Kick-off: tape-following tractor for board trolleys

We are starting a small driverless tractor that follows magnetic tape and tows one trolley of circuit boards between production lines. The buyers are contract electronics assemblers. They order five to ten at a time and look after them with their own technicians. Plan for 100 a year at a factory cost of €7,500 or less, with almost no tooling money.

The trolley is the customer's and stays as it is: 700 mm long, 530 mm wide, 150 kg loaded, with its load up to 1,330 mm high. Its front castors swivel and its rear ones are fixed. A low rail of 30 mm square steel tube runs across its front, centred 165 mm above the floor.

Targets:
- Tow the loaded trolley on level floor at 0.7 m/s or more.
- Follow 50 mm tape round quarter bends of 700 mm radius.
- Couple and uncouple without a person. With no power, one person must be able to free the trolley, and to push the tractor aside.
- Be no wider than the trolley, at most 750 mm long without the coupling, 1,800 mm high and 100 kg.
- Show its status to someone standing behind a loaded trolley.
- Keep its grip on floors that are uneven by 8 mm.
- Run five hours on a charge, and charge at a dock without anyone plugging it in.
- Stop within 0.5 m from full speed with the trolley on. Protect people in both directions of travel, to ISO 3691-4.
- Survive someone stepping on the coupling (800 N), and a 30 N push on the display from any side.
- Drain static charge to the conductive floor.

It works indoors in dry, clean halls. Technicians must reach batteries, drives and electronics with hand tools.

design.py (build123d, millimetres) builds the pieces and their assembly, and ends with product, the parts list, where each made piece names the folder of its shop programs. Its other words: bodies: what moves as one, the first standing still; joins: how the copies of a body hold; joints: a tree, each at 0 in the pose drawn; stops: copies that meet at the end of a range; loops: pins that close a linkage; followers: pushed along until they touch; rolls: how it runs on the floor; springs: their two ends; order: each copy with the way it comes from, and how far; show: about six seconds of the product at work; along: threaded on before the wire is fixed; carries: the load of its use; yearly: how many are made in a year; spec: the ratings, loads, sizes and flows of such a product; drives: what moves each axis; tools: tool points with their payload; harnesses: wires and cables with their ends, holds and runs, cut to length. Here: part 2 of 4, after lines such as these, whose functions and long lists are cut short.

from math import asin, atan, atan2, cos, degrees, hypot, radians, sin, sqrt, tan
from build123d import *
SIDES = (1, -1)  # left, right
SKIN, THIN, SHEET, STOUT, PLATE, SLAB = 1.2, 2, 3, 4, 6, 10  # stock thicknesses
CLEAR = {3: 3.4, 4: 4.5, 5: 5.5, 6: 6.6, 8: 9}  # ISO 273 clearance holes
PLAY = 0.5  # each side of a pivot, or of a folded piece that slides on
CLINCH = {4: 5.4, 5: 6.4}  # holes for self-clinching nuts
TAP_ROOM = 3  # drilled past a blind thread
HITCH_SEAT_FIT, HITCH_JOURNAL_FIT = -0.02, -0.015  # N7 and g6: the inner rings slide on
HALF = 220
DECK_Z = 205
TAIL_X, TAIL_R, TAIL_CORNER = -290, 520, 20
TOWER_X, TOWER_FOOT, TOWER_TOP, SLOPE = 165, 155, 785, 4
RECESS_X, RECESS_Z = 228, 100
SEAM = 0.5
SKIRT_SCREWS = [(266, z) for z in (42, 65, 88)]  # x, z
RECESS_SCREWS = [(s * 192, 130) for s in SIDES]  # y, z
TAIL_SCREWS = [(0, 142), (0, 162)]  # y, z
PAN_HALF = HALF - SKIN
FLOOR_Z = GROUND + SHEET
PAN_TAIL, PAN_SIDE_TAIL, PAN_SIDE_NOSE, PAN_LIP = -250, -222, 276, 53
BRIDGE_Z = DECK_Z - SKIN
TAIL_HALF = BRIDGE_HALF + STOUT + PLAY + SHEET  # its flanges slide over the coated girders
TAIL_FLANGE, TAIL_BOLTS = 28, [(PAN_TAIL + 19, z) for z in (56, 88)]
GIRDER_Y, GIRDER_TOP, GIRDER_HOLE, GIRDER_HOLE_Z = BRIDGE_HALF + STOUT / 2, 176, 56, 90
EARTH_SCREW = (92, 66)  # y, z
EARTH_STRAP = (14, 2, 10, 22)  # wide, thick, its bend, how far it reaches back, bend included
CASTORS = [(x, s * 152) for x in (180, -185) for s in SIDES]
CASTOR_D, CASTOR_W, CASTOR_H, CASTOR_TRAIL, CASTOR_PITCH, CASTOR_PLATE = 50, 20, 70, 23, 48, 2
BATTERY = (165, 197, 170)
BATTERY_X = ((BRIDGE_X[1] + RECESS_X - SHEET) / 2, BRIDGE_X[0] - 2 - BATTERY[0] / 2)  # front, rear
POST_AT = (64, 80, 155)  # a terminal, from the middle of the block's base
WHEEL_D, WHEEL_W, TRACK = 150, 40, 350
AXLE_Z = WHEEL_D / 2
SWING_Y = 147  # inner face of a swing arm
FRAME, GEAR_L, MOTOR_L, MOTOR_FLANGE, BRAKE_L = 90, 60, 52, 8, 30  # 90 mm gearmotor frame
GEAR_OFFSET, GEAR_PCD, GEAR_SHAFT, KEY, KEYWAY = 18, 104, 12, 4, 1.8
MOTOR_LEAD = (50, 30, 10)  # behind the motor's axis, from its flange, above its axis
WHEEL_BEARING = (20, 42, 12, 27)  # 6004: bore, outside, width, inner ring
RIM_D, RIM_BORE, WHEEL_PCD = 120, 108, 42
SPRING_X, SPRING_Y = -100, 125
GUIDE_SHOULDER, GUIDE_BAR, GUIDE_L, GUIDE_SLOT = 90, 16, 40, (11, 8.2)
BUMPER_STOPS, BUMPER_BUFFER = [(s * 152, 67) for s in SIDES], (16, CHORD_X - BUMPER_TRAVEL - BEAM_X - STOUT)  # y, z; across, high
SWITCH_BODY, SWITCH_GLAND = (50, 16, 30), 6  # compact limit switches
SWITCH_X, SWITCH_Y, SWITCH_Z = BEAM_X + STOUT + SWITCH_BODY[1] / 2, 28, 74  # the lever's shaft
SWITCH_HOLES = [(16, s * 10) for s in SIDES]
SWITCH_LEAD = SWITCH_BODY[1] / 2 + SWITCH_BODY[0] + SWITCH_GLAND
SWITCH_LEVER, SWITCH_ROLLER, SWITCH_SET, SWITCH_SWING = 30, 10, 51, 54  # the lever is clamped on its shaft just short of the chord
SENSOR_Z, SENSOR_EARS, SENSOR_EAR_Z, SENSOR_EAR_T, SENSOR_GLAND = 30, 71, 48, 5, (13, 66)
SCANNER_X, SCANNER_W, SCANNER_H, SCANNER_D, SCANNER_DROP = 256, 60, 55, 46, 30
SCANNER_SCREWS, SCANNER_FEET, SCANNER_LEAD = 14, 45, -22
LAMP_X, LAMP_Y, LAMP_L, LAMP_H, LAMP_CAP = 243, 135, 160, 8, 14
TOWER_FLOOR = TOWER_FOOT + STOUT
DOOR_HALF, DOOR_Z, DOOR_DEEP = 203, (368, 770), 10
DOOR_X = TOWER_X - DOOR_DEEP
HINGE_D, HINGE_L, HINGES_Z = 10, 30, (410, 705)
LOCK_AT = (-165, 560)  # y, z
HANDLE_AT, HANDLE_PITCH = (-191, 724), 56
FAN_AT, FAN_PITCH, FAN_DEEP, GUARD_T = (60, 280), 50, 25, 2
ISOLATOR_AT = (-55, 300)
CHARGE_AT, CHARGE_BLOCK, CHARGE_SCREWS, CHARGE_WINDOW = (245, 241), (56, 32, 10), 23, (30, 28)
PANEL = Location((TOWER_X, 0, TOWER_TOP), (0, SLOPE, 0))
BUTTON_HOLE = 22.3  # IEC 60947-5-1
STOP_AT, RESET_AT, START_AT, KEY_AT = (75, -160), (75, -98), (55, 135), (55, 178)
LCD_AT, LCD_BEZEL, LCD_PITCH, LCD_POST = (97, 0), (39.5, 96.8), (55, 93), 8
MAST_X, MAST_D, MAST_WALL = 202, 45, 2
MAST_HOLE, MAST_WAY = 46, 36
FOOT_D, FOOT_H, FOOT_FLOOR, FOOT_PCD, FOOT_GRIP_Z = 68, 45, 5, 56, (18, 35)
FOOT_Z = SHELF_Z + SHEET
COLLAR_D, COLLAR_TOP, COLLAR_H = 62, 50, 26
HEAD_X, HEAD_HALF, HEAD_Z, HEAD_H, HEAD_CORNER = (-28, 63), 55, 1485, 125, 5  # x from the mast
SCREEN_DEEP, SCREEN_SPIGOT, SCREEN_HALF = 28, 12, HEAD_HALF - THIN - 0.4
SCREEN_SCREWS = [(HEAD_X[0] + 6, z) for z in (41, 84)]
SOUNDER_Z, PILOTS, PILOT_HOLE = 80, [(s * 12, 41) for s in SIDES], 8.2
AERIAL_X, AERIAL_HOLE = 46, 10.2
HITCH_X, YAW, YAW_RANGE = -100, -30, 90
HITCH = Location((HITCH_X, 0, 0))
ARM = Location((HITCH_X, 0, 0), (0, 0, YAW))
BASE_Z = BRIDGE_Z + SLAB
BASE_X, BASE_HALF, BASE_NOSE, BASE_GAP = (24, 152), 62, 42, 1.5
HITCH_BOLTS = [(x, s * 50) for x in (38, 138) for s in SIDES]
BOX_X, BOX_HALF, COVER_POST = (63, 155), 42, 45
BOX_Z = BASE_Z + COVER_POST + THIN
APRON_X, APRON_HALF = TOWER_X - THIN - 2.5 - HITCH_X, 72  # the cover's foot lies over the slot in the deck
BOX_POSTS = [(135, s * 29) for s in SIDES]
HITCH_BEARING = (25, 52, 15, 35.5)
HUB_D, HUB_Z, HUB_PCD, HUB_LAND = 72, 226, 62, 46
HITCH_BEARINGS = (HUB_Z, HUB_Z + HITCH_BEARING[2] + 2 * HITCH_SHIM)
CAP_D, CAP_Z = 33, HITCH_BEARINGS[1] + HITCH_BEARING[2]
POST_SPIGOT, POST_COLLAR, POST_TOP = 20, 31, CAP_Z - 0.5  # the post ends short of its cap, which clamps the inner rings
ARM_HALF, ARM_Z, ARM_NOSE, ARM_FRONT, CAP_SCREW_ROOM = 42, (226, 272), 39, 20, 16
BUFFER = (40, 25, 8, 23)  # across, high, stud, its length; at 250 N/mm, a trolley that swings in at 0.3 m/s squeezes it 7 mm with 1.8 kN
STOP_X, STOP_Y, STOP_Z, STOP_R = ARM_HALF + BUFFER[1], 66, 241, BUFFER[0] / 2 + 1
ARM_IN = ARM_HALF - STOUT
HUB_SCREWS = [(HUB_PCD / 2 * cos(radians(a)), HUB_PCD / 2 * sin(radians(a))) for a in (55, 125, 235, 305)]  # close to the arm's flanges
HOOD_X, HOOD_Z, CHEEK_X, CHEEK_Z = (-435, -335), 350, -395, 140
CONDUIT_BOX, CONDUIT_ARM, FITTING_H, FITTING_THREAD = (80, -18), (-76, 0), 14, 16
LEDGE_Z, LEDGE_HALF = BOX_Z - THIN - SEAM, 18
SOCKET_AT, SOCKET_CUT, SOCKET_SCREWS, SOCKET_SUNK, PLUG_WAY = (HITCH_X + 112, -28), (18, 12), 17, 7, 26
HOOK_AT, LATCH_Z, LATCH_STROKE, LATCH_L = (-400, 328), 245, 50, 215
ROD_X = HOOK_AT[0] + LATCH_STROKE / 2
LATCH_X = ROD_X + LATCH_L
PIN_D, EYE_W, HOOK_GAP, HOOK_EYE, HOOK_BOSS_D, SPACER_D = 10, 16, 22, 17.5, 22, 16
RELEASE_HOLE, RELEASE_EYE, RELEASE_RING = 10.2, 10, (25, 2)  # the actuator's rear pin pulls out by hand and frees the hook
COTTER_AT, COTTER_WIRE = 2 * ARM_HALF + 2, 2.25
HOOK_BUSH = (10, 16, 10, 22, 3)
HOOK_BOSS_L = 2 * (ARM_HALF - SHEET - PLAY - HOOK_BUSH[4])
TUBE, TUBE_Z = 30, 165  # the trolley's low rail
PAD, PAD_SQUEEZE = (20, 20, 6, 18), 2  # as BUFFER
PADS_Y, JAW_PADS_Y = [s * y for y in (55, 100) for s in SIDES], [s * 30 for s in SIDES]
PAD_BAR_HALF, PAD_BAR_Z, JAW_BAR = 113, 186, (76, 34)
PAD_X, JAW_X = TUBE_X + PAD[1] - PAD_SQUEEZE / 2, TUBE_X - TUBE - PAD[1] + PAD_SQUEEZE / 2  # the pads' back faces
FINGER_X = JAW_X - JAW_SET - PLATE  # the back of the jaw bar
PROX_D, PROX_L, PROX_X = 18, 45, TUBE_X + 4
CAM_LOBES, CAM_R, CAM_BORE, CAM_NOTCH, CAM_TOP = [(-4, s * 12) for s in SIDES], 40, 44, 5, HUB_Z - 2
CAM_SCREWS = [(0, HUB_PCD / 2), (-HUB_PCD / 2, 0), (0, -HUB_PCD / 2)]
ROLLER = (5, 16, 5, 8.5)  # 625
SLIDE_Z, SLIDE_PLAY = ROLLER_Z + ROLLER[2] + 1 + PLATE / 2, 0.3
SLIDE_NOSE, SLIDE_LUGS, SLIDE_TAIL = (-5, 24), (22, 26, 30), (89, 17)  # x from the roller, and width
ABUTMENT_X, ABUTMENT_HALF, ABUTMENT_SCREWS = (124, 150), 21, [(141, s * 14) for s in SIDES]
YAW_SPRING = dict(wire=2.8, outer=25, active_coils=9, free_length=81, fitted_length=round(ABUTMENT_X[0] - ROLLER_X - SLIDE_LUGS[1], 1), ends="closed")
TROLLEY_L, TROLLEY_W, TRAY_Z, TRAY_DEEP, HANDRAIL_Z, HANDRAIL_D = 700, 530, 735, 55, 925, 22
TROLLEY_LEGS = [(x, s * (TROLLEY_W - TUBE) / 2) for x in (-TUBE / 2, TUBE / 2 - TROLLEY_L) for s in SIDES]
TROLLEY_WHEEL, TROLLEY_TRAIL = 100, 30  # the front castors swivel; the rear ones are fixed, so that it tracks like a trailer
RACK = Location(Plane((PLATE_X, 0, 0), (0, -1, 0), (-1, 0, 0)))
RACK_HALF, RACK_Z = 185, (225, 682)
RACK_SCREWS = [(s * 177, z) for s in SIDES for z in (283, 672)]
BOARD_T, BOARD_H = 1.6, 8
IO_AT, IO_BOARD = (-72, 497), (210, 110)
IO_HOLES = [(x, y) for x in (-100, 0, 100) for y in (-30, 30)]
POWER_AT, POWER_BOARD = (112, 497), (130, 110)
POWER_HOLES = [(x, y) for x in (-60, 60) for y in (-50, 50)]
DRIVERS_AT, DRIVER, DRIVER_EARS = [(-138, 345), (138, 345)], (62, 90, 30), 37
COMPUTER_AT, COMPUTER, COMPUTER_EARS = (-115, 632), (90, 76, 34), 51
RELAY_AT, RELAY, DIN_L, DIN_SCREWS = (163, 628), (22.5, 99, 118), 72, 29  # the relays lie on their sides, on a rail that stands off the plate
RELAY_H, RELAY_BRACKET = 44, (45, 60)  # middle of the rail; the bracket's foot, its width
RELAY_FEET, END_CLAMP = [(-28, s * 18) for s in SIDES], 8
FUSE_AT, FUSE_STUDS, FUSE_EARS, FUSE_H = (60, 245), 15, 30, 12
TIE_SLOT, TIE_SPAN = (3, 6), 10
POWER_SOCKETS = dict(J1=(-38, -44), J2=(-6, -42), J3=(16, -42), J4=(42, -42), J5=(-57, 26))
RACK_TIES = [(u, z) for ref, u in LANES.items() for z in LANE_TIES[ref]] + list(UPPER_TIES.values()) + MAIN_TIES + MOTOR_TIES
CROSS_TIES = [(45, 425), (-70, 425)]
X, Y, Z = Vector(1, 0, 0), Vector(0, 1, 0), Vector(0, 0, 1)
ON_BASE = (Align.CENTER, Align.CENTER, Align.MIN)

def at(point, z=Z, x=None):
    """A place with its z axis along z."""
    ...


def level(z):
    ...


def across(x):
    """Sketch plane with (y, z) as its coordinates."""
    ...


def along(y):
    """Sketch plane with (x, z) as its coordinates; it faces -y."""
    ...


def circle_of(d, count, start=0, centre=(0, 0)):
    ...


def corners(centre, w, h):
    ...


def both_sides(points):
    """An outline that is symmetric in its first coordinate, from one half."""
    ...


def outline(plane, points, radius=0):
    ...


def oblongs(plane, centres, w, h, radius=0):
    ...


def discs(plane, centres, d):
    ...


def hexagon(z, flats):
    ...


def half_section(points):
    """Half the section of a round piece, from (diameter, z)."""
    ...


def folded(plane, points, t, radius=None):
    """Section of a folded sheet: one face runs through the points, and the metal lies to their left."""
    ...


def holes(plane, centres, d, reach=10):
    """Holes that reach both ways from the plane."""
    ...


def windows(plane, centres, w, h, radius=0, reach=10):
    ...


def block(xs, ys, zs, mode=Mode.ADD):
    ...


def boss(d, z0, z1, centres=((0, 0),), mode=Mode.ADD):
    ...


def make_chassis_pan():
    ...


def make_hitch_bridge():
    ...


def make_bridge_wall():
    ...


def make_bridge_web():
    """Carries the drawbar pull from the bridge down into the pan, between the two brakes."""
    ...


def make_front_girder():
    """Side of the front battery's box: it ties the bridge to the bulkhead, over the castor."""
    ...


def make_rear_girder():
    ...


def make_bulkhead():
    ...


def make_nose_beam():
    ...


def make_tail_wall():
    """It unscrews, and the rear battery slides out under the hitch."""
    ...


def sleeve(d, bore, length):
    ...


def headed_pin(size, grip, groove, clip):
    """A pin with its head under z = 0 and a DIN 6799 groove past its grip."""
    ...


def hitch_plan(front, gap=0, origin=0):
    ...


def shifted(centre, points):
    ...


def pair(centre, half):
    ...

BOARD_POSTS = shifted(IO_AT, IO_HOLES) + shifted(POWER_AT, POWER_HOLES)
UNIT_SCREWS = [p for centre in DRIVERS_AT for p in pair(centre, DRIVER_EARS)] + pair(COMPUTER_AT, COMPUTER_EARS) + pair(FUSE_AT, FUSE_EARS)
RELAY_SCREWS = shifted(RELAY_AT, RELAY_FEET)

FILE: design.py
def make_electronics_plate():
    with BuildPart() as rack:
        extrude(oblongs(level(0), [(0, sum(RACK_Z) / 2)], 2 * RACK_HALF, RACK_Z[1] - RACK_Z[0], 5), amount=-THIN)
        holes(level(0), RACK_SCREWS, 5)
        holes(level(0), BOARD_POSTS, 4.2)  # clinch standoffs
        holes(level(0), UNIT_SCREWS + RELAY_SCREWS, CLINCH[4])
        windows(level(0), [p for tie in RACK_TIES for p in pair(tie, TIE_SPAN / 2)], *TIE_SLOT, 1)  # bridges for cable ties
        windows(level(0), [(u, z + s * TIE_SPAN / 2) for u, z in CROSS_TIES for s in SIDES], *TIE_SLOT[::-1], 1)
    return rack.part


def make_relay_bracket():
    foot, wide = RELAY_BRACKET
    with BuildPart() as bracket:
        extrude(folded(along(wide / 2), [(-foot, 0), (THIN, 0), (THIN, RELAY_H + DIN_L / 2 + 2)], THIN), amount=wide)
        holes(level(0), RELAY_FEET, CLEAR[4])
        holes(across(0), [(0, RELAY_H + s * DIN_SCREWS) for s in SIDES], CLINCH[4])
    return bracket.part


def circuit_board(size, mounting, pegs=()):
    with BuildPart() as board:
        extrude(oblongs(level(0), [(0, 0)], *size), amount=BOARD_T)
        holes(level(0), mounting, 3.2)
        for centre in pegs:  # of the Mega-Fit sockets
            holes(level(0), shifted(centre, [(s * 6.2, -2.3) for s in SIDES]), 3)
    return board.part


def make_io_board():
    return circuit_board(IO_BOARD, IO_HOLES)


def make_power_board():
    return circuit_board(POWER_BOARD, POWER_HOLES, [POWER_SOCKETS[ref] for ref in ("J2", "J3")])


# ---------------------------------------------------------------- mast and head

def make_mast():
    with BuildPart() as mast:
        Cylinder(MAST_D / 2, HEAD_Z - FOOT_Z - FOOT_FLOOR, align=ON_BASE)
        Hole(MAST_D / 2 - MAST_WALL)
    return mast.part


def blind_thread(size, core, depth):
    """Half section of a tapped hole with its deeper drilling, going down from z = 0."""
    drilled = depth + TAP_ROOM
    return half_section([(0, 0), (size, 0), (size, -depth), (core, -depth), (core, -drilled), (0, -drilled - core / 2 / tan(radians(59)))])


def tap_blind(places, size=5, core=4.2, depth=12):
    for place in places:
        revolve(place * blind_thread(size, core, depth), Axis(place), mode=Mode.SUBTRACT)


def make_mast_foot():
    bore = MAST_D + 0.5
    with BuildPart() as foot:
        revolve(half_section([(MAST_WAY + 2, 0), (FOOT_D - 1, 0), (FOOT_D, 0.5), (FOOT_D, FOOT_H - 1), (FOOT_D - 2, FOOT_H), (bore + 2, FOOT_H), (bore, FOOT_H - 1), (bore, FOOT_FLOOR), (MAST_WAY, FOOT_FLOOR), (MAST_WAY, 1)]), Axis.Z)
        tap_blind([at((x, y, 0), -Z) for x, y in circle_of(FOOT_PCD, 4, 45)])
        extrude(discs(across(0), [(0, z) for z in FOOT_GRIP_Z], 6), amount=-FOOT_D, mode=Mode.SUBTRACT)
    return foot.part


def make_mast_collar():
    with BuildPart() as collar:
        with BuildSketch(Plane.XZ):
            with BuildLine():
                Polyline((COLLAR_TOP / 2, COLLAR_H), (MAST_HOLE / 2, COLLAR_H), (MAST_HOLE / 2, -4), (COLLAR_D / 2, -4), (COLLAR_D / 2, 4))
                SagittaArc((COLLAR_D / 2, 4), (COLLAR_TOP / 2, COLLAR_H), 1.4)
            make_face()
        revolve(axis=Axis.Z)
        split(bisect_by=Plane.XY.rotated((0, SLOPE, 0)))
    return collar.part


def make_head_shell():
    rear, front = HEAD_X
    with BuildPart() as shell:
        extrude(folded(level(STOUT), [(rear, -HEAD_HALF), (front, -HEAD_HALF), (front, HEAD_HALF), (rear, HEAD_HALF)], THIN, HEAD_CORNER - THIN), amount=HEAD_H - STOUT - THIN)
        holes(along(0), SCREEN_SCREWS, CLEAR[4], HEAD_HALF)
        holes(across(front), [(0, SOUNDER_Z)], BUTTON_HOLE)
        holes(across(front), PILOTS, PILOT_HOLE)
    return shell.part


def make_head_top():
    with BuildPart() as top:
        block(HEAD_X, (-HEAD_HALF, HEAD_HALF), (HEAD_H - THIN, HEAD_H))
        fillet(top.edges().filter_by(Axis.Z).group_by(Axis.X)[-1], HEAD_CORNER)
    return top.part


def make_head_floor():
    with BuildPart() as floor:
        block(HEAD_X, (-HEAD_HALF, HEAD_HALF), (0, STOUT))
        fillet(floor.edges().filter_by(Axis.Z).group_by(Axis.X)[-1], HEAD_CORNER)
        holes(level(0), [(0, 0)], MAST_WAY)
        holes(level(0), [(AERIAL_X, 0)], AERIAL_HOLE)
    return floor.part


# ---------------------------------------------------------------- hitch

def make_hitch_base():
    with BuildPart() as base:
        extrude(hitch_plan(BASE_X[1]), amount=SLAB)
        holes(level(BASE_Z), [(0, 0)], POST_SPIGOT + 0.2)
        holes(level(BASE_Z), HITCH_BOLTS, CLEAR[8])
        holes(level(BASE_Z), BOX_POSTS + ABUTMENT_SCREWS, 5)
        holes(level(BASE_Z), [(SOCKET_AT[0] - HITCH_X, SOCKET_AT[1])], PLUG_WAY)
    return base.part


def make_hitch_post():
    d = HITCH_BEARING[0] + HITCH_JOURNAL_FIT
    with BuildPart() as post:
        foot = [(0, BRIDGE_Z + 2), (POST_SPIGOT - 2, BRIDGE_Z + 2), (POST_SPIGOT, BRIDGE_Z + 3), (POST_SPIGOT, BASE_Z), (POST_COLLAR, BASE_Z), (POST_COLLAR, HUB_Z)]
        revolve(half_section(foot + [(d, HUB_Z), (d, POST_TOP - 1), (d - 2, POST_TOP), (0, POST_TOP)]), Axis.Z)
        tap_blind([Pos(0, 0, POST_TOP)], 8, 6.8, 18)
    return post.part


def make_post_cap():
    with BuildPart() as cap:
        Cylinder(CAP_D / 2, PLATE, align=ON_BASE)
        Hole(CLEAR[8] / 2)
    return cap.part


def make_guide_plate():
    with BuildPart() as guide:
        block((BOX_X[0] - PLATE, BOX_X[0]), (-BOX_HALF, BOX_HALF), (BASE_Z, BOX_Z))
        fillet(guide.edges().filter_by(Axis.X).group_by(Axis.Z)[-1], 2 * THIN)
        windows(across(BOX_X[0]), [(0, SLIDE_Z)], SLIDE_NOSE[1] + SLIDE_PLAY, PLATE + SLIDE_PLAY)  # greased guide of the slide
        windows(across(BOX_X[0]), [(0, BASE_Z)], ROLLER[1] + 2, 2 * (SLIDE_Z - BASE_Z))
    return guide.part


def make_stop_plate():
    with BuildPart() as stop:
        block((-SLAB / 2, SLAB / 2), (BOX_HALF + 1 - STOP_Y, STOP_R), (BASE_Z - STOP_Z, STOP_R))
        fillet(stop.edges().filter_by(Axis.X).group_by(Axis.Y)[-1], BUFFER[0] / 2)
        fillet(stop.edges().filter_by(Axis.X).group_by(Axis.Y)[0].sort_by(Axis.Z)[-1], 2 * THIN)
        holes(across(0), [(0, 0)], BUFFER[2])
    return stop.part


def make_conduit_ledge():
    """Holds the conduit, so that the cover comes off without the wires."""
    x, y = CONDUIT_BOX
    with BuildPart() as ledge:
        block((BOX_X[0], x + LEDGE_HALF), (y - LEDGE_HALF, y + LEDGE_HALF), (LEDGE_Z - SHEET, LEDGE_Z))
        fillet(ledge.edges().filter_by(Axis.Z).group_by(Axis.X)[-1], 8)
        holes(level(LEDGE_Z), [CONDUIT_BOX], FITTING_THREAD + 0.3)
    return ledge.part


def make_hitch_cover():
    (rear, front), edge, low, foot = BOX_X, 2 * THIN + SEAM, BASE_Z + SEAM, DECK_Z + SEAM + THIN
    with BuildPart() as cover:
        extrude(oblongs(level(foot), [((front - THIN + APRON_X) / 2, 0)], APRON_X - front + THIN, 2 * APRON_HALF, 3), amount=-THIN)
        windows(level(foot), [(front, 0)], 4 * THIN, 2 * (BOX_HALF - edge + THIN))  # bend relief
        extrude(folded(along(BOX_HALF - edge), [(APRON_X, foot), (front, foot), (front, BOX_Z), (rear + SEAM, BOX_Z)], THIN), amount=2 * (BOX_HALF - edge))
        extrude(folded(across(rear + SEAM), both_sides([(BOX_HALF, low), (BOX_HALF, BOX_Z)]), THIN), amount=front - rear - SEAM - edge)
        holes(level(BOX_Z), BOX_POSTS, CLEAR[5])
        windows(level(BOX_Z), [(rear, CONDUIT_BOX[1])], 2 * (CONDUIT_BOX[0] - rear + 15), 26, 10)  # round the conduit fitting
    return cover.part


def make_hitch_hub():
    seat, top, first, second = HITCH_BEARING[1] + HITCH_SEAT_FIT, ARM_Z[1] - STOUT, HUB_Z + HITCH_BEARING[2], HITCH_BEARINGS[1]
    with BuildPart() as hub:
        outside = [(HUB_D - 1, CAM_TOP), (HUB_D, CAM_TOP + 0.5), (HUB_D, top - 2), (HUB_D - 4, top)]
        inside = [(seat + 1, top), (seat, top - 0.5), (seat, second), (HUB_LAND, second), (HUB_LAND, first), (seat, first), (seat, CAM_TOP + 0.5), (seat + 1, CAM_TOP)]
        revolve(half_section(outside + inside), Axis.Z)
        tap_blind([at((x, y, top)) for x, y in HUB_SCREWS] + [at((x, y, CAM_TOP), -Z) for x, y in CAM_SCREWS])
    return hub.part


def make_centring_cam():
    with BuildPart() as cam:
        with BuildSketch() as heart:
            with Locations(*CAM_LOBES):
                Circle(CAM_R)
            fillet(heart.vertices().filter_by_position(Axis.Y, -1, 1), CAM_NOTCH)
        extrude(amount=-PLATE)
        holes(level(0), [(0, 0)], CAM_BORE)
        holes(level(0), CAM_SCREWS, CLEAR[5])
    return cam.part


def make_centring_slide():
    (nose, wide), (start, seat, lugs), (tail, narrow) = SLIDE_NOSE, SLIDE_LUGS, SLIDE_TAIL
    with BuildPart() as slide:
        edge = both_sides([(wide - 10, nose), (wide, nose + 5), (wide, start), (lugs, start), (lugs, seat), (narrow, seat), (narrow, tail - 2), (narrow - 4, tail)])
        extrude(outline(level(-PLATE / 2), [(x, w / 2) for w, x in edge]), amount=PLATE)
        holes(level(0), [(0, 0)], ROLLER[0])
    return slide.part


def make_spring_abutment():
    rear, front = ABUTMENT_X
    with BuildPart() as angle:
        extrude(folded(along(ABUTMENT_HALF), [(rear, SLIDE_Z + YAW_SPRING["outer"] / 2 + 2), (rear, BASE_Z), (front, BASE_Z)], SHEET), amount=2 * ABUTMENT_HALF)
        windows(across(rear), [(0, SLIDE_Z)], SLIDE_TAIL[1] + SLIDE_PLAY, PLATE + SLIDE_PLAY)
        holes(level(BASE_Z), ABUTMENT_SCREWS, CLEAR[5])
    return angle.part


def make_tow_arm():
    low, top = ARM_Z
    with BuildPart() as arm:
        extrude(folded(across(HOOD_X[1]), both_sides([(ARM_HALF, low), (ARM_HALF, top)]), STOUT), amount=ARM_FRONT - HOOD_X[1])
        with BuildSketch(level(top)):  # nose over the hub
            Circle(ARM_NOSE)
            Rectangle(2 * ARM_NOSE, 2 * (ARM_IN - STOUT - 2), mode=Mode.INTERSECT)
        extrude(amount=-STOUT)
        holes(level(top), HUB_SCREWS, CLEAR[5])
        holes(level(top), [(0, 0)], CAP_SCREW_ROOM)
        holes(level(top), [CONDUIT_ARM], FITTING_THREAD + 0.3)
        holes(along(0), [(LATCH_X, LATCH_Z)], RELEASE_HOLE, ARM_HALF)
    return arm.part


def make_hook_cheek():
    rear, front = HOOD_X
    notch = [(rear, PAD_BAR_Z), (PAD_X + PLATE, PAD_BAR_Z), (PAD_X + PLATE, CHEEK_Z)]  # seat of the pad bar
    with BuildPart() as cheek:
        extrude(outline(along(SHEET / 2), [(front, ARM_Z[0]), (front, HOOD_Z), (rear, HOOD_Z), *notch, (CHEEK_X, CHEEK_Z), (CHEEK_X + 15, ARM_Z[0] - 15)]), amount=SHEET)
        fillet(cheek.edges().filter_by(Axis.Y).group_by(Axis.Z)[-1].sort_by(Axis.X)[-1], 2 * SHEET)
        holes(along(0), [HOOK_AT], PIN_D)
    return cheek.part


def make_hook_hood():
    (rear, front), half = HOOD_X, ARM_HALF - SHEET
    with BuildPart() as hood:
        extrude(folded(along(half), [(front, ARM_Z[1] - STOUT), (front, HOOD_Z), (rear, HOOD_Z)], SHEET), amount=2 * half)
    return hood.part


def make_pad_bar():
    with BuildPart() as bar:
        extrude(oblongs(across(PAD_X), [(0, (CHEEK_Z + PAD_BAR_Z) / 2)], 2 * PAD_BAR_HALF, PAD_BAR_Z - CHEEK_Z, 5), amount=PLATE)
        holes(across(PAD_X), [(0, TUBE_Z)], PROX_D)  # M18 x 1 for the trolley sensor
        holes(across(PAD_X), [(y, TUBE_Z) for y in PADS_Y], PAD[2])
    return bar.part


def make_hook_plate():
    (x, z), finger, low, throat = HOOK_AT, FINGER_X, TUBE_Z - JAW_BAR[1] / 2, PAD_BAR_Z + 8
    with BuildPart() as hook:
        with BuildSketch(along(PLATE / 2)):
            with BuildLine():
                FilletPolyline((x + HOOK_EYE, z), (ROD_X + 15, LATCH_Z - 8), (x - 20, throat), (finger, throat), (finger, low - 6), (finger - 16, low - 6), (finger - 22, throat + 24), (x - 42, throat + 28), (x - HOOK_EYE, LATCH_Z + 15), (x - HOOK_EYE, z), radius=6)
                ThreePointArc((x - HOOK_EYE, z), (x, z + HOOK_EYE), (x + HOOK_EYE, z))
            make_face()
        extrude(amount=PLATE)
        holes(along(0), [HOOK_AT], HOOK_BOSS_D + 0.2)
        holes(along(0), [(ROD_X, LATCH_Z)], PIN_D)
    return hook.part


def make_hook_boss():
    return sleeve(HOOK_BOSS_D, HOOK_BUSH[1], HOOK_BOSS_L)


def make_jaw_bar():
    with BuildPart() as bar:
        extrude(oblongs(level(0), [(0, 0)], *JAW_BAR, 4), amount=PLATE)
        holes(level(0), [(y, 0) for y in JAW_PADS_Y], PAD[2])
    return bar.part


def make_arm_pin():
    return headed_pin(PIN_D, 2 * ARM_HALF, 8, 1)


def make_rod_pin():
    return headed_pin(PIN_D, HOOK_GAP + 2 * PLATE, 8, 1)


SPACER_L = ARM_IN - EYE_W / 2 - PLAY


def make_latch_spacer(bore=RELEASE_HOLE):
    with BuildPart() as spacer:
        Cylinder(SPACER_D / 2, SPACER_L)
        chamfer(spacer.edges().filter_by(GeomType.CIRCLE), 0.5)
        Hole(bore / 2)
    return spacer.part


# ---------------------------------------------------------------- standard parts

def screw(size, length, head, key):
    """head: its half section as (diameter, z)."""
    tip, top = min(0.12 * size, 0.6), head[-1][1]
    with BuildPart() as body:
        revolve(half_section([(0, -length), (size - 2 * tip, -length), (size, tip - length), *head, (0, top)]), Axis.Z)
        extrude(hexagon(top, key), amount=-0.35 * size, mode=Mode.SUBTRACT)
    return body.part


def make_cap_screw(size, length):  # ISO 4762
    d, key = {2.5: (4.5, 2), 3: (5.5, 2.5), 4: (7, 3), 5: (8.5, 4), 6: (10, 5)}[size]
    return screw(size, length, [(size, 0), (d, 0), (d, 0.9 * size), (0.9 * d, size)], key)


def make_button_screw(size, length):  # ISO 7380
    d, key = {3: (5.7, 2), 4: (7.6, 2.5), 5: (9.5, 3), 6: (10.5, 4), 8: (14, 5)}[size]
    return screw(size, length, [(size, 0), (d, 0), (d, 0.08 * size), (0.9 * d, 0.22 * size), (0.42 * d, 0.55 * size)], key)


def make_sunk_screw(size, length):  # ISO 10642
    return screw(size, length, [(size, -0.62 * size), (2.24 * size, 0)], {3: 2}[size])


def make_set_screw(size, length):  # ISO 4026
    return screw(size, length, [(size, 0)], size / 2)


HEXAGON_HEAD = {8: (13, 5.3)}  # across flats, high
NUT_H, WASHER_T = 6.8, 0.5  # ISO 4032 M8, ISO 7089 M3
M5_WASHER = (10, 5.3, 1)  # ISO 7089
WELD_NUT = {6: (10, 5), 8: (14, 6.5)}  # square, high


def make_bolt(size, length):  # ISO 4017
    with BuildPart() as bolt:
        revolve(half_section([(0, -length), (size - 1.2, -length), (size, 0.6 - length), (size, 0), (0, 0)]), Axis.Z)
        extrude(hexagon(0, HEXAGON_HEAD[size][0]), amount=HEXAGON_HEAD[size][1])
    return bolt.part


def make_weld_nut(size):  # DIN 928
    square, high = WELD_NUT[size]
    with BuildPart() as nut:
        Box(square, square, high, align=ON_BASE)
        Hole(size / 2)
    return nut.part


def make_nut(size, flats, high):
    with BuildPart() as nut:
        extrude(hexagon(0, flats), amount=high)
        Hole(size / 2)
    return nut.part


def make_ring(d, bore, high):
    with BuildPart() as ring:
        Cylinder(d / 2, high, align=ON_BASE)
        Hole(bore / 2)
    return ring.part


def round_part(points):
    with BuildPart() as body:
        revolve(half_section(points), Axis.Z)
    return body.part


def make_clinch_nut(size):
    d, shank, high = {4: 7.9, 5: 8.7}[size], CLINCH[size], 2
    return round_part([(size, -0.9), (shank, -0.9), (shank, 0), (d, 0), (d, high), (size, high)])


def make_inner_ring(bearing):
    return make_ring(bearing[3], bearing[0], bearing[2])


def make_outer_ring(bearing):
    _, d, w, inner = bearing
    return round_part([(d, 0), (d, w), (d - 6, w), (d - 6, w - 0.3), (inner + 0.1, w - 0.3), (inner + 0.1, 0.3), (d - 6, 0.3), (d - 6, 0)])


def make_bush(bush):
    bore, d, length, flange, t = bush
    return round_part([(bore, t), (flange, t), (flange, 0), (d, 0), (d, t - length + 0.4), (d - 0.8, t - length), (bore, t - length)])


def make_circlip(groove, d):  # DIN 471
    with BuildPart() as clip:
        with BuildSketch():
            Circle(d / 2)
            with Locations(*[(groove / 2 + 1.8, s * 2.8) for s in SIDES]):
                Circle(2.1)
                Circle(0.9, mode=Mode.SUBTRACT)
            Circle(groove / 2, mode=Mode.SUBTRACT)
            with Locations((d / 2, 0)):
                Rectangle(10, 1.6, mode=Mode.SUBTRACT)
        extrude(amount=1.2)
    return clip.part


def make_e_clip(groove, d, t):  # DIN 6799
    with BuildPart() as clip:
        Cylinder(d / 2, t, align=ON_BASE)
        Hole(groove / 2)
        block((0, d), (-0.43 * groove, 0.43 * groove), (0, t), Mode.SUBTRACT)
    return clip.part


def make_guide_screw():  # ISO 7379
    seat, top = GUIDE_SHOULDER, GUIDE_SHOULDER + 5.5
    with BuildPart() as guide:
        revolve(half_section([(0, -11), (5, -11), (6, -10.5), (6, -2.6), (4.6, -2.6), (4.6, 0), (7.95, 0), (7.95, seat), (13, seat), (13, top - 0.5), (12, top), (0, top)]), Axis.Z)
        extrude(hexagon(top, 4), amount=-3.3, mode=Mode.SUBTRACT)
    return guide.part


def make_release_pin():
    tip = -COTTER_AT - 4
    with BuildPart() as pin:
        revolve(half_section([(0, tip), (PIN_D - 3, tip), (PIN_D, tip + 1.5), (PIN_D, 0), (14, 0), (14, 3), (0, 3)]), Axis.Z)
        block((-2.5, 2.5), (-4, 4), (3, RELEASE_EYE + 3))
        holes(across(0), [(0, RELEASE_EYE)], 3.1)
        holes(across(0), [(0, -COTTER_AT)], 2.5)
    return pin.part


def make_spring_cotter():  # DIN 11024
    with BuildPart() as cotter:
        with BuildLine() as wire:
            FilletPolyline((12, 0), (-26, 0), (-26, 10), (-18, 10), (-6.5, 2.6), (-3, 6.2), (3, 6.2), (6.5, 2.6), (11, 6), radius=2.5)
        sweep(discs(across(12), [(0, 0)], COTTER_WIRE), wire.line)
    return cotter.part


def make_release_ring():
    d, wire = RELEASE_RING
    with BuildPart() as ring:
        with Locations((0, (d - wire) / 2, RELEASE_EYE)):
            Torus((d - wire) / 2, wire / 2)
    return ring.part


def make_cover_post():
    with BuildPart() as post:
        extrude(hexagon(0, 8), amount=COVER_POST)
        boss(5, -5.5, 0)
        holes(level(COVER_POST), [(0, 0)], 5)
    return post.part


def make_grommet(hole, bore):
    return round_part([(bore, 2), (hole + 5, 2), (hole + 5, 0), (hole, 0), (hole, -STOUT), (hole + 2.4, -STOUT), (hole, -STOUT - 2.5), (bore, -STOUT - 2.5)])


def make_door_foam():
    """As the shut door squeezes it, from 12 thick."""
    with BuildPart() as foam:
        Box(9, 100, 9, align=ON_BASE)
    return foam.part


BUFFER_PLATE = {6: 1.5, 8: 2}


def make_buffer_stud(size):
    d, _, stud, length = size
    with BuildPart() as plate:
        boss(stud, 0, length)
        chamfer(plate.edges().group_by(Axis.Z)[-1], stud / 10)
        boss(d - 2, -BUFFER_PLATE[stud], 0)
    return plate.part


def make_buffer_rubber(size):
    d, high, stud, _ = size
    with BuildPart() as rubber:
        revolve(half_section([(0, 0), (d, 0), (0.84 * d, -high), (0, -high)]), Axis.Z)
        fillet(rubber.edges().group_by(Axis.Z)[0], 0.06 * d)
        boss(d - 2, -BUFFER_PLATE[stud], 0, mode=Mode.SUBTRACT)
    return rubber.part


def make_bumper_buffer():
    d, high = BUMPER_BUFFER
    return round_part([(0, 0), (d, 0), (d - 3, high), (0, high)])


def make_tie_mount():
    with BuildPart() as mount:
        extrude(oblongs(level(0), [(0, 0)], 16, 16, 2), amount=1.5)
        block((-4, 4), (-4, 4), (0, 4.5))
        block((-2, 2), (-4, 4), (1.5, 3.2), Mode.SUBTRACT)
    return mount.part


SADDLE_T = 6


def make_tie_saddle():
    with BuildPart() as saddle:
        extrude(oblongs(level(0), [(0, 0)], 14, 10, 2), amount=SADDLE_T + 3)
        block((-2, 2), (-5, 5), (SADDLE_T, SADDLE_T + 1.7), Mode.SUBTRACT)
        holes(level(0), [(0, 0)], 5, SADDLE_T)
    return saddle.part


# ---------------------------------------------------------------- bought units

def make_castor_plate():
    with BuildPart() as plate:
        extrude(oblongs(level(0), [(0, 0)], 60, 60, 5), amount=-CASTOR_PLATE)
        holes(level(0), corners((0, 0), CASTOR_PITCH, CASTOR_PITCH), 6.4)
        revolve(half_section([(0, -2), (29, -2), (37, -5.8), (8, -5.8), (8, -12.2), (12, -12.2), (8, -14), (0, -14)]), Axis.Z)  # race and king pin
    return plate.part


def castor_fork(d, w, high, trail):
    axle, half = d / 2 - high, w / 2 + 4.5
    with BuildPart() as fork:
        extrude(folded(across(-d), both_sides([(half, -high), (half, -10)]), 2, 3), amount=2 * d)
        extrude(outline(along(half), [(-20, -10), (20, -10), (20, -18), (5 - trail, axle - 8), (-6 - trail, axle - 7), (-8 - trail, axle + 2)]), amount=2 * half, mode=Mode.INTERSECT)
        revolve(half_section([(0, -10), (40, -10), (37, -6), (0, -6)]), Axis.Z)
        holes(level(-10), [(0, 0)], 8.2)
        extrude(discs(along(0), [(-trail, axle)], 6), amount=half + 3, both=True)
    return fork.part


def castor_wheel(d, w, high, trail):
    with BuildPart() as wheel:
        extrude(discs(along(0), [(-trail, d / 2 - high)], d), amount=w / 2, both=True)
        fillet(wheel.edges().filter_by(GeomType.CIRCLE), 0.16 * w)
        extrude(discs(along(0), [(-trail, d / 2 - high)], 15), amount=w / 2 + 2.3, both=True)
        holes(along(0), [(-trail, d / 2 - high)], 6.2, w)
    return wheel.part


def make_castor_fork():
    return castor_fork(CASTOR_D, CASTOR_W, CASTOR_H, CASTOR_TRAIL)


def make_castor_wheel():
    return castor_wheel(CASTOR_D, CASTOR_W, CASTOR_H, CASTOR_TRAIL)


def make_tyre():
    with BuildPart() as tyre:
        Cylinder(WHEEL_D / 2, WHEEL_W)
        fillet(tyre.edges().filter_by(GeomType.CIRCLE), 4)
        Hole(RIM_D / 2 + 0.05)
    return tyre.part


def make_gearhead():
    """The output shaft is the z axis, and x points up to the motor's axis."""
    with BuildPart() as gear:
        extrude(oblongs(level(0), [(GEAR_OFFSET, 0)], FRAME, FRAME, 8), amount=-GEAR_L)
        boss(WHEEL_BEARING[1] - 0.05, 0, 3)  # pilot
        boss(GEAR_SHAFT + 0.1, -40, 3, mode=Mode.SUBTRACT)
        boss(48.4, -26.2, -13.8, mode=Mode.SUBTRACT)
        holes(level(0), circle_of(GEAR_PCD, 4, 45, (GEAR_OFFSET, 0)), CLEAR[6], GEAR_L)
    return gear.part


def key_outline():
    with BuildSketch(across(GEAR_SHAFT / 2 - 2.5)) as sketch:
        with Locations((0, 19)):
            SlotOverall(20, KEY, rotation=90)
    return sketch.sketch


def make_gearhead_shaft():
    with BuildPart() as shaft:
        revolve(half_section([(0, -39), (GEAR_SHAFT, -39), (GEAR_SHAFT, -26), (48, -26), (48, -14), (GEAR_SHAFT, -14), (GEAR_SHAFT, 31.5), (GEAR_SHAFT - 1, 32), (0, 32)]), Axis.Z)  # with its last gear
        extrude(key_outline(), amount=KEY, mode=Mode.SUBTRACT)
    return shaft.part


def make_shaft_key():
    with BuildPart() as key:
        extrude(key_outline(), amount=KEY)
    return key.part


def make_motor():
    with BuildPart() as motor:
        boss(82, -MOTOR_L, 0)
        chamfer(motor.edges().group_by(Axis.Z)[0], 3)
        extrude(oblongs(level(0), [(0, 0)], FRAME, FRAME, 8), amount=-MOTOR_FLANGE)
        holes(level(0), circle_of(GEAR_PCD, 4, 45), CLEAR[6])
        block((35, MOTOR_LEAD[0] + 8), (-MOTOR_LEAD[2], MOTOR_LEAD[2]), (-MOTOR_LEAD[1] - 10, 10 - MOTOR_LEAD[1]))  # cable outlet
    return motor.part

def make_brake():
    return round_part([(0, 0), (66, 0), (66, -6), (72, -6), (72, 2 - BRAKE_L), (68, -BRAKE_L), (0, -BRAKE_L)])


def make_battery():
    x, y, z = POST_AT
    with BuildPart() as battery:
        extrude(oblongs(level(0), [(0, 0)], *BATTERY[:2], 5), amount=BATTERY[2])
        fillet(battery.edges().group_by(Axis.Z)[-1], 2.5)
        extrude(oblongs(level(z - 3), [(x + 6, s * (y + 6)) for s in SIDES], 48, 48, 4), amount=20, mode=Mode.SUBTRACT)
        boss(16, z - 3, z, [(x, s * y) for s in SIDES])
        holes(level(z), [(x, s * y) for s in SIDES], 6, 13)
    return battery.part


def make_guide_sensor():
    low = SENSOR_Z
    with BuildPart() as sensor:
        block((0, 24), (-82.5, 82.5), (low, low + 25))
        for s in SIDES:
            block((SENSOR_EAR_T, 24), (s * 58, s * 83), (low + 10, low + 25), Mode.SUBTRACT)
        holes(across(0), [(s * SENSOR_EARS, SENSOR_EAR_Z) for s in SIDES], CLEAR[4])
        boss(13, low + 25, SENSOR_GLAND[1], [(SENSOR_GLAND[0], 0)])
    return sensor.part


def make_scanner():
    with BuildPart() as scanner:
        boss(SCANNER_D, -SCANNER_DROP, 0)  # optics
        fillet(scanner.edges().group_by(Axis.Z)[0], 4)
        extrude(oblongs(level(0), [(0, 0)], SCANNER_W, SCANNER_W, 4), amount=SCANNER_H)
        holes(level(SCANNER_H), [(0, s * SCANNER_SCREWS) for s in SIDES], 3, 8)
    return scanner.part


def make_switch_body():
    """The lever's shaft is the z axis."""
    length, thick, wide = SWITCH_BODY
    with BuildPart() as body:
        extrude(oblongs(along(0), [((thick + length) / 2, 0)], length, wide, 2), amount=thick / 2, both=True)
        Box(thick, thick, thick + 2)  # head
        extrude(discs(across(SWITCH_LEAD), [(0, 0)], 9), amount=-SWITCH_GLAND)
        boss(6.1, -4, wide, mode=Mode.SUBTRACT)
        boss(9.2, -4.1, -1.9, mode=Mode.SUBTRACT)
        holes(along(0), SWITCH_HOLES, 4.3)
    return body.part


def make_switch_lever():
    z = SWITCH_BODY[2] / 2 + 1
    with BuildPart() as lever:
        boss(9, -4, -2)
        boss(6, -2, z)
        with BuildSketch(level(z)):
            with Locations((SWITCH_LEVER / 2, 0)):
                SlotCenterToCenter(SWITCH_LEVER, 9)
        extrude(amount=3)
        boss(4, z, z + 4, [(SWITCH_LEVER, 0)])
        boss(SWITCH_ROLLER, z + 4, z + 12, [(SWITCH_LEVER, 0)])
    return lever.part


def make_light_bar():
    with BuildPart() as bar:
        block((-6, 6), (LAMP_CAP - 3 - LAMP_L / 2, LAMP_L / 2 - LAMP_CAP + 3), (-LAMP_H + 1, 0))
        fillet(bar.edges().filter_by(Axis.Y).group_by(Axis.Z)[0], 4)
        boss(8, 0, 6)  # socket
    return bar.part


def make_light_cap():
    with BuildPart() as cap:
        block((-8, 8), (-LAMP_CAP / 2, LAMP_CAP / 2), (-LAMP_H, 0))
        fillet(cap.edges().filter_by(Axis.Y).group_by(Axis.Z)[0], 3)
        Hole(CLEAR[3] / 2)
        with Locations((0, (LAMP_CAP - LAMP_L) / 2)):
            add(make_light_bar(), mode=Mode.SUBTRACT)
    return cap.part


def make_earth_strap():
    wide, thick, bend, trail = EARTH_STRAP
    with BuildPart() as strap:
        extrude(folded(along(wide / 2), [(-trail, 0), (0, 0), (0, EARTH_SCREW[1] + 8)], thick, bend), amount=wide)
        holes(across(0), [(0, EARTH_SCREW[1])], CLEAR[3])
    return strap.part


def make_button_body():
    return round_part([(0, -18), (22, -18), (22, 0), (29.5, 0), (29.5, 7), (26, 9), (0, 9)])


def make_button_cap():
    return round_part([(0, 9), (22.5, 9), (22.5, 11), (20, 12), (0, 12)])


def make_mushroom():
    with BuildPart() as head:
        boss(40, 14, 26)
        fillet(head.edges().group_by(Axis.Z)[-1], 7)
        boss(22, 9, 14)
    return head.part


def make_key_barrel():
    with BuildPart() as barrel:
        boss(19, 9, 11)
        block((-1, 1), (-4, 4), (9.5, 11), Mode.SUBTRACT)
    return barrel.part


BLOCK_DEEP = 46  # contact blocks, behind the panel


def make_contact_block():
    with BuildPart() as contacts:
        extrude(oblongs(level(-12), [(0, 0)], 40, 30, 2), amount=-10)
        boss(22, -18, -12, mode=Mode.SUBTRACT)
        extrude(oblongs(level(-22), [(0, s * 6) for s in SIDES], 38, 9.6), amount=22 - BLOCK_DEEP)
    return contacts.part


def make_lcd_board():
    with BuildPart() as board:
        extrude(oblongs(level(0), [(0, 0)], 60, 98), amount=-BOARD_T)
        holes(level(0), corners((0, 0), *LCD_PITCH), 3)
        block((-26, -7), (4, 42), (-10.5, -BOARD_T))  # serial backpack
    return board.part


def make_lcd_screen():
    with BuildPart() as screen:
        extrude(oblongs(level(0), [(0, 0)], *LCD_BEZEL), amount=7.6)
        windows(level(7.6), [(0, 0)], 25.2, 77, 1, 0.5)
    return screen.part


def make_screen_case():
    rear = HEAD_X[0]
    with BuildPart() as case:
        extrude(oblongs(across(rear), [(0, HEAD_H / 2)], 2 * HEAD_HALF, HEAD_H, 4), amount=-SCREEN_DEEP)
        chamfer(case.edges().group_by(Axis.X)[0], 2)
        block((rear, rear + SCREEN_SPIGOT), (-SCREEN_HALF, SCREEN_HALF), (14, HEAD_H - 6))
        chamfer(case.edges().group_by(Axis.X)[-1], 1)
        windows(across(rear - SCREEN_DEEP), [(0, HEAD_H / 2)], 88, 100, 2, 2)
        for s in SIDES:
            holes(along(s * HEAD_HALF), SCREEN_SCREWS, 4)
    return case.part


def make_screen_glass():
    with BuildPart() as glass:
        extrude(oblongs(across(HEAD_X[0] - SCREEN_DEEP + 2), [(0, HEAD_H / 2)], 88, 100, 2), amount=-1.5)
    return glass.part


def make_sounder():
    return round_part([(0, -22), (22, -22), (22, 0), (38, 0), (38, 11), (34, 14), (10, 14), (10, 11), (0, 11)])


def make_pilot_lamp():
    return round_part([(0, -18), (8, -18), (8, 0), (11, 0), (11, 2), (7, 4), (0, 5)])


def make_aerial():
    with BuildPart() as aerial:
        revolve(half_section([(0, -12), (10, -12), (10, 0), (19, 0), (19, 6), (15, 36), (0, 36)]), Axis.Z)
        fillet(aerial.edges().group_by(Axis.Z)[-1], 5)
    return aerial.part


def make_fan():
    with BuildPart() as fan:
        extrude(oblongs(level(0), [(0, 0)], 60, 60, 4), amount=FAN_DEEP)
        Hole(28.5)
        holes(level(0), corners((0, 0), FAN_PITCH, FAN_PITCH), 4.3, FAN_DEEP)
        boss(31, 0, 3)
        with PolarLocations(22, 3):
            Box(15, 3, 3, align=ON_BASE)
    return fan.part


def make_fan_guard():
    with BuildPart() as guard:
        with BuildSketch():
            RectangleRounded(60, 60, 4)
            for radius in (28, 22, 16):
                Circle(radius, mode=Mode.SUBTRACT)
                Circle(radius - 4)
            for angle in (45, 135):
                Rectangle(60, 2.5, rotation=angle)
        extrude(amount=GUARD_T)
        holes(level(0), corners((0, 0), FAN_PITCH, FAN_PITCH), CLEAR[4])
    return guard.part


def make_fan_rotor():
    with BuildPart() as rotor:
        boss(31, 3, FAN_DEEP - 1)
        with PolarLocations(20, 7):
            with Locations(Location((0, 0, 14), (45, 0, 0))):
                Box(14, 1, 18)
    return rotor.part


ISOLATOR_DEEP, ISOLATOR_STUDS = 30, 13


def make_isolator():
    with BuildPart() as body:
        extrude(oblongs(level(0), [(0, 0)], 48, 48, 6), amount=-ISOLATOR_DEEP)
        boss(22, 0, 12)
        block((-4.02, 4.02), (-4.02, 4.02), (12, 17))  # spindle
        holes(level(-ISOLATOR_DEEP), pair((0, 0), ISOLATOR_STUDS), 6, 13)
    return body.part


def make_isolator_key():
    with BuildPart() as key:
        boss(16, 12, 18)
        extrude(oblongs(level(18), [(0, 0)], 42, 9, 4), amount=12)
        block((-4, 4), (-4, 4), (12, 17), Mode.SUBTRACT)
    return key.part


def make_lock_barrel():
    with BuildPart() as barrel:
        boss(19, -16, 0)
        block((-10, 10), (-8, 8), (-16, 0), Mode.INTERSECT)
        boss(23, 0, 2.5)
        Hole(6.6)
    return barrel.part


def make_lock_plug():
    with BuildPart() as plug:
        boss(13, -16.2, 2.7)
        boss(16, 2.7, 4)
        block((-4, 4), (-4, 4), (-18.2, -16.2))
        block((-1, 1), (-4, 4), (0, 4), Mode.SUBTRACT)  # keyway
    return plug.part


def make_lock_cam():
    with BuildPart() as cam:
        block((-8, 35), (-8, 8), (-18.2, -16.2))
        block((27, 35), (-8, 8), (-16.2, -DOOR_DEEP - THIN - 0.1))
        windows(level(-17), [(0, 0)], 8, 8)
    return cam.part


def make_hinge_pin():
    return round_part([(0, -HINGE_L), (HINGE_D - 4, -HINGE_L), (HINGE_D, 4 - HINGE_L), (HINGE_D, 0), (5.9, 0), (5.9, 14), (4, 15), (0, 15)])


def make_hinge_socket():
    return round_part([(0, HINGE_L), (HINGE_D - 4, HINGE_L), (HINGE_D, HINGE_L - 4), (HINGE_D, 0), (6.2, 0), (6.2, 17), (0, 17)])


def hinge_half(barrel, way):
    with BuildPart() as half:
        add(barrel)
        block((3.5, HINGE_D / 2 + 1), (-2, 2), (way, way * (HINGE_L - 4)))  # welding rib
    return half.part


def make_door_handle():
    with BuildPart() as handle:
        extrude(oblongs(along(0), [(0, 0)], HANDLE_PITCH + 14, 70, 10), amount=7, both=True)
        extrude(oblongs(along(0), [(0, 0)], HANDLE_PITCH - 14, 44, 6), amount=7, both=True, mode=Mode.SUBTRACT)
        split(bisect_by=Plane.XY)
        holes(level(0), pair((0, 0), HANDLE_PITCH / 2), 4)
    return handle.part


def eared_case(size, ears, fins):
    with BuildPart() as case:
        extrude(oblongs(level(0), [(0, 0)], *size[:2], 2), amount=size[2])
        extrude(oblongs(level(0), [(0, 0)], 2 * ears + 12, size[1], 2), amount=SHEET)
        holes(level(0), pair((0, 0), ears), CLEAR[4])
        with Locations((0, 0, size[2])):
            with GridLocations(7, 0, fins, 1):
                Box(3.5, size[1], 6, mode=Mode.SUBTRACT)
    return case.part


def make_motor_driver():
    return eared_case(DRIVER, DRIVER_EARS, 7)


def make_computer():
    return eared_case(COMPUTER, COMPUTER_EARS, 11)


def make_din_rail():  # EN 60715, 35 x 7.5
    with BuildPart() as rail:
        extrude(outline(across(0), both_sides([(13.5, 0), (13.5, 6.5), (17.5, 6.5), (17.5, 7.5), (12.5, 7.5), (12.5, 1)])), amount=DIN_L / 2, both=True)
        holes(level(0), pair((0, 0), DIN_SCREWS), CLEAR[4])
    return rail.part


def make_safety_relay():
    w, h, deep = RELAY
    with BuildPart() as relay:
        extrude(outline(across(0), both_sides([(17.6, 7.5), (17.6, 6.4), (16.9, 6.4), (18.5, 3), (h / 2, 3), (h / 2, deep - 12), (32, deep - 12), (32, deep)])), amount=w / 2, both=True)
    return relay.part


def make_end_clamp():
    with BuildPart() as clamp:
        extrude(outline(across(0), both_sides([(17.6, 7.5), (17.6, 6.5), (16, 6.5), (16, 4), (23, 4), (23, 20), (14, 35)])), amount=END_CLAMP / 2, both=True)
        holes(level(35), [(0, 0)], 5.5)  # way to its screw
    return clamp.part


def make_fuse_holder():
    with BuildPart() as holder:
        extrude(oblongs(level(0), [(0, 0)], 2 * FUSE_EARS + 12, 20, 4), amount=SHEET)
        extrude(oblongs(level(0), [(0, 0)], 2 * FUSE_STUDS + 18, 20, 2), amount=FUSE_H)
        block((-7, 7), (-6, 6), (FUSE_H, FUSE_H + 6))  # the fuse
        holes(level(0), pair((0, 0), FUSE_EARS), CLEAR[4])
        holes(level(FUSE_H), pair((0, 0), FUSE_STUDS), 6, 11)
    return holder.part


SOCKET_Z, SOCKET_DEEP, SOCKET_FLANGE = BRIDGE_Z + PLATE, 17, -PLATE - SHEET


def make_hitch_socket():
    """Its mouth stands up into the hitch base, where a finger reaches the plug's latch."""
    with BuildPart() as socket:
        extrude(oblongs(level(0), [(0, 0)], SOCKET_CUT[0] - 1, SOCKET_CUT[1] - 1, 1), amount=-SOCKET_DEEP)
        extrude(oblongs(level(SOCKET_FLANGE), [(0, 0)], 2 * SOCKET_SCREWS + 9, 14, 4), amount=-7)
        holes(level(SOCKET_FLANGE), pair((0, 0), SOCKET_SCREWS), 3)
        windows(level(0), [(0, 0)], 13.3, 7.3, 0, 6.5)
    return socket.part


def make_conduit_fitting():
    with BuildPart() as fitting:
        revolve(half_section([(0, -8), (FITTING_THREAD, -8), (FITTING_THREAD, 0), (22, 0), (22, FITTING_H - 1), (20, FITTING_H), (0, FITTING_H)]), Axis.Z)
        extrude(hexagon(0, 23), amount=4)
        Hole(5)
        boss(16, 2, FITTING_H, mode=Mode.SUBTRACT)
    return fitting.part


LATCH_LEAD = (36, 19)  # from the rear pin, under the axis


def make_latch_actuator():
    """The rear pin is the origin, along y; the rod points to +z, and x is down."""
    with BuildPart() as case:
        revolve(half_section([(0, 14), (30, 14), (32, 15), (32, 110), (28, 114), (28, LATCH_L - 22), (0, LATCH_L - 22)]), Axis.Z)
        extrude(oblongs(along(0), [(0, 8)], 20, 36, 9), amount=EYE_W / 2, both=True)
        holes(along(0), [(0, 0)], PIN_D + 0.1)
        boss(20.2, 116, LATCH_L, mode=Mode.SUBTRACT)
        boss(24.2, 116, 126 + LATCH_STROKE, mode=Mode.SUBTRACT)
        block((14, LATCH_LEAD[1] + 3), (-5, 5), (LATCH_LEAD[0] - 12, LATCH_LEAD[0]))
    return case.part


def make_latch_rod():
    nut, eye = 116, LATCH_L
    with BuildPart() as rod:
        revolve(half_section([(0, nut), (24, nut), (24, nut + 10), (20, nut + 10), (20, eye + 9), (16, eye + 11), (0, eye + 11)]), Axis.Z)
        holes(along(0), [(0, eye)], PIN_D + 0.1, 12)
    return rod.part


def make_trolley_sensor():
    return round_part([(0, 0), (PROX_D - 1, 0), (PROX_D, -0.5), (PROX_D, 6 - PROX_L), (10, 6 - PROX_L), (10, -PROX_L), (0, -PROX_L)])


# ---------------------------------------------------------------- the customer's trolley

TROLLEY_CASTOR_H = TUBE_Z - TUBE / 2


def make_trolley_frame():
    middle = [(-TROLLEY_L / 2, 0)]
    with BuildPart() as frame:
        extrude(oblongs(level(TROLLEY_CASTOR_H), middle, TROLLEY_L, TROLLEY_W), amount=TUBE)
        windows(level(TUBE_Z), middle, TROLLEY_L - 2 * TUBE, TROLLEY_W - 2 * TUBE, 0, TUBE)
        extrude(oblongs(level(TUBE_Z), TROLLEY_LEGS, TUBE, TUBE), amount=TRAY_Z - TUBE_Z)
        extrude(oblongs(level(TUBE_Z), [(-TUBE / 2, -175)], 20, 22), amount=TRAY_Z - TUBE_Z)
        extrude(oblongs(level(TRAY_Z), middle, TROLLEY_L + 10, TROLLEY_W + 10, 6), amount=-TRAY_DEEP)
    return frame.part


def make_trolley_handrail():
    y, ends = TROLLEY_LEGS[0][1], (TROLLEY_LEGS[0][0], TROLLEY_LEGS[2][0])
    with BuildPart() as rail:
        for x in ends:
            with BuildLine(across(x)) as hoop:
                FilletPolyline((y, TRAY_Z), (y, HANDRAIL_Z - 11), (-y, HANDRAIL_Z - 11), (-y, TRAY_Z), radius=45)
            sweep(discs(level(TRAY_Z), [(x, y)], HANDRAIL_D), hoop.line)
        extrude(discs(across(ends[1]), [(s * y, HANDRAIL_Z - 70) for s in SIDES], 14), amount=ends[0] - ends[1])
    return rail.part


def make_trolley_fork(trail):
    with BuildPart() as fork:
        add(castor_fork(TROLLEY_WHEEL, 30, TROLLEY_CASTOR_H, trail))
        boss(TUBE, -8, 0)
    return fork.part


def make_trolley_wheel():
    return castor_wheel(TROLLEY_WHEEL, 30, TROLLEY_CASTOR_H, 0)


def make_board_rack():
    with BuildPart() as rack:
        extrude(outline(across(-100), [(-100, TRAY_Z), (175, TRAY_Z), (175, 1330), (125, 1330)]), amount=-520)
        extrude(oblongs(level(1125), [(-360, 108)], 536, 150, 12), amount=8)  # retaining hoop
    return rack.part


# ---------------------------------------------------------------- places

def on_axle(s, z, x=0, up=0, turn=X):
    """On a wheel's axis, z outward from the swing arm's inner face."""
    return at((x, s * (SWING_Y + z), AXLE_Z + up), s * Y, turn)


def on_spring(s, z):
    return at((SPRING_X, s * SPRING_Y, z))


def on_rack(point, h=0, way=Z):
    return RACK * at((*point, h), way)


def on_panel(point, z=0, way=Z):
    return PANEL * at((*point, z), way)


def spot(place, *point):
    """A point of that place, in the product's frame."""
    return [round(v, 2) for v in (place * Pos(*point)).position]


def way(place, direction):
    return [round(v, 5) for v in (place * Pos(direction)).position - place.position]


HEAD = Location((MAST_X, 0, HEAD_Z))
SENSORS = [Location((RECESS_X, 0, 0)), Location((PAN_TAIL, 0, 0), (0, 0, 180))]
BATTERIES = [Location((BATTERY_X[0], 0, FLOOR_Z), (0, 0, 180)), Location((BATTERY_X[1], 0, FLOOR_Z))]
SWITCHES = [at((SWITCH_X, s * SWITCH_Y, SWITCH_Z), -Z, s * Y) for s in SIDES]
DIN_RAIL = RACK * at((*RELAY_AT, RELAY_H), -X, Z)
RELAYS = [DIN_RAIL * Pos(-s * RELAY[0] / 2, 0) for s in SIDES]
CHARGER = at((CHARGE_AT[0], -HALF, CHARGE_AT[1]), -Y)
ISOLATOR = at((TOWER_X, *ISOLATOR_AT), -X, -Y)
LOCK = at((DOOR_X, *LOCK_AT), -X, -Y)
LATCH = ARM * at((LATCH_X, 0, LATCH_Z), -X, -Z)
BUTTONS = (STOP_AT, RESET_AT, START_AT, KEY_AT)
RELEASE = ARM * at((LATCH_X, ARM_HALF, LATCH_Z), Y)
PADS = [ARM * at((PAD_X, y, TUBE_Z), X) for y in PADS_Y] + [ARM * at((JAW_X, y, TUBE_Z), -X) for y in JAW_PADS_Y]
BUFFERS = [HITCH * at((STOP_X, s * STOP_Y, STOP_Z), X) for s in SIDES]
FITTINGS = [HITCH * at((*CONDUIT_BOX, LEDGE_Z)), ARM * at((*CONDUIT_ARM, ARM_Z[1]))]
SKIRT_PLACES = [at((x, s * HALF, z), s * Y) for s in SIDES for x, z in SKIRT_SCREWS] + [at((TAIL_X, y, z), -X) for y, z in TAIL_SCREWS]
TAIL_PLACES = [at((x, s * TAIL_HALF, z), s * Y) for s in SIDES for x, z in TAIL_BOLTS]  # washers keep these screws' tips out of the battery bay
CASTOR_BOLTS = [p for centre in CASTORS for p in corners(centre, CASTOR_PITCH, CASTOR_PITCH)]
SADDLES = [at((RECESS_X - SHEET, y, z), -X, Z) for y, z in RECESS_SCREWS]  # they hold the bumper wires
LUG = 1  # a ring terminal under a screw's head
UNDER_DECK = BRIDGE_Z - SHEET
DECK_LANES = dict(battery=108, signal=125, motor=141.5)  # y
MOUNTS = {  # cable tie mounts, their x along the cable
    **{f"{hand} {lane}": at((30, s * y, UNDER_DECK), -Z) for s, hand in zip(SIDES, ("left", "right")) for lane, y in DECK_LANES.items()},
    "minus": at((-45, -DECK_LANES["battery"], UNDER_DECK), -Z),
    "wing": at((-55, DECK_LANES["signal"], UNDER_DECK), -Z),
    "tail": at((PAN_TAIL, 66, 90), -X, Y),
    "bulkhead front": at((RECESS_X, 66, 86), X, Y),
    **{f"floor {hand}": at((238, s * 92, TOWER_FLOOR), Z, Y) for s, hand in zip(SIDES, ("left", "right"))},
    **{f"floor motor {hand}": at((178, s * 138, TOWER_FLOOR)) for s, hand in zip(SIDES, ("left", "right"))},
    "floor plus": at((203, -116, TOWER_FLOOR)),
    "charge low": at((212, -PAN_HALF, 310), Y, Z),
    "charge high": at((212, -PAN_HALF, 400), Y, Z),
    "hatch": at((TOWER_X, 110, 345), X, Z),
    "shelf left": at((280, 30, FOOT_Z), Z, Y),
    "shelf right": at((280, -50, FOOT_Z), Z, Y),
    "head": HEAD * at((12, HEAD_HALF - THIN, 40), -Y, Z),
    **{f"arm {n}": ARM * at((x, ARM_IN, ARM_Z[0] + 8), -Y) for n, x in enumerate((-132, -225, -310), 1)},
}

if __name__ == "__main__":
    def each(piece, places):
        return [place * piece for place in places]

    here = Location()
    m4x8, clinch_nut, weld_nut, washer = make_button_screw(4, 8), make_clinch_nut(4), make_weld_nut(6), make_ring(7, 3.2, WASHER_T)
    button_body, button_cap, contact_block, ring_nut = make_button_body(), make_button_cap(), make_contact_block(), make_ring(28, 22, 5)
    assembly = Compound(children=[
        here * make_chassis_pan(),  # Chassis pan-1
        here * make_hitch_bridge(),  # Hitch bridge-1
        here * make_bridge_wall(),  # Bridge wall-1
        here * make_bridge_web(),  # Bridge web-1
        *each(make_front_girder(), [Pos(0, s * GIRDER_Y) for s in SIDES]),  # Front girder
        *each(make_rear_girder(), [Pos(0, s * GIRDER_Y) for s in SIDES]),  # Rear girder
        here * make_bulkhead(),  # Bulkhead-1
        here * make_nose_beam(),  # Nose beam-1
        here * make_tail_wall(),  # Tail wall-1
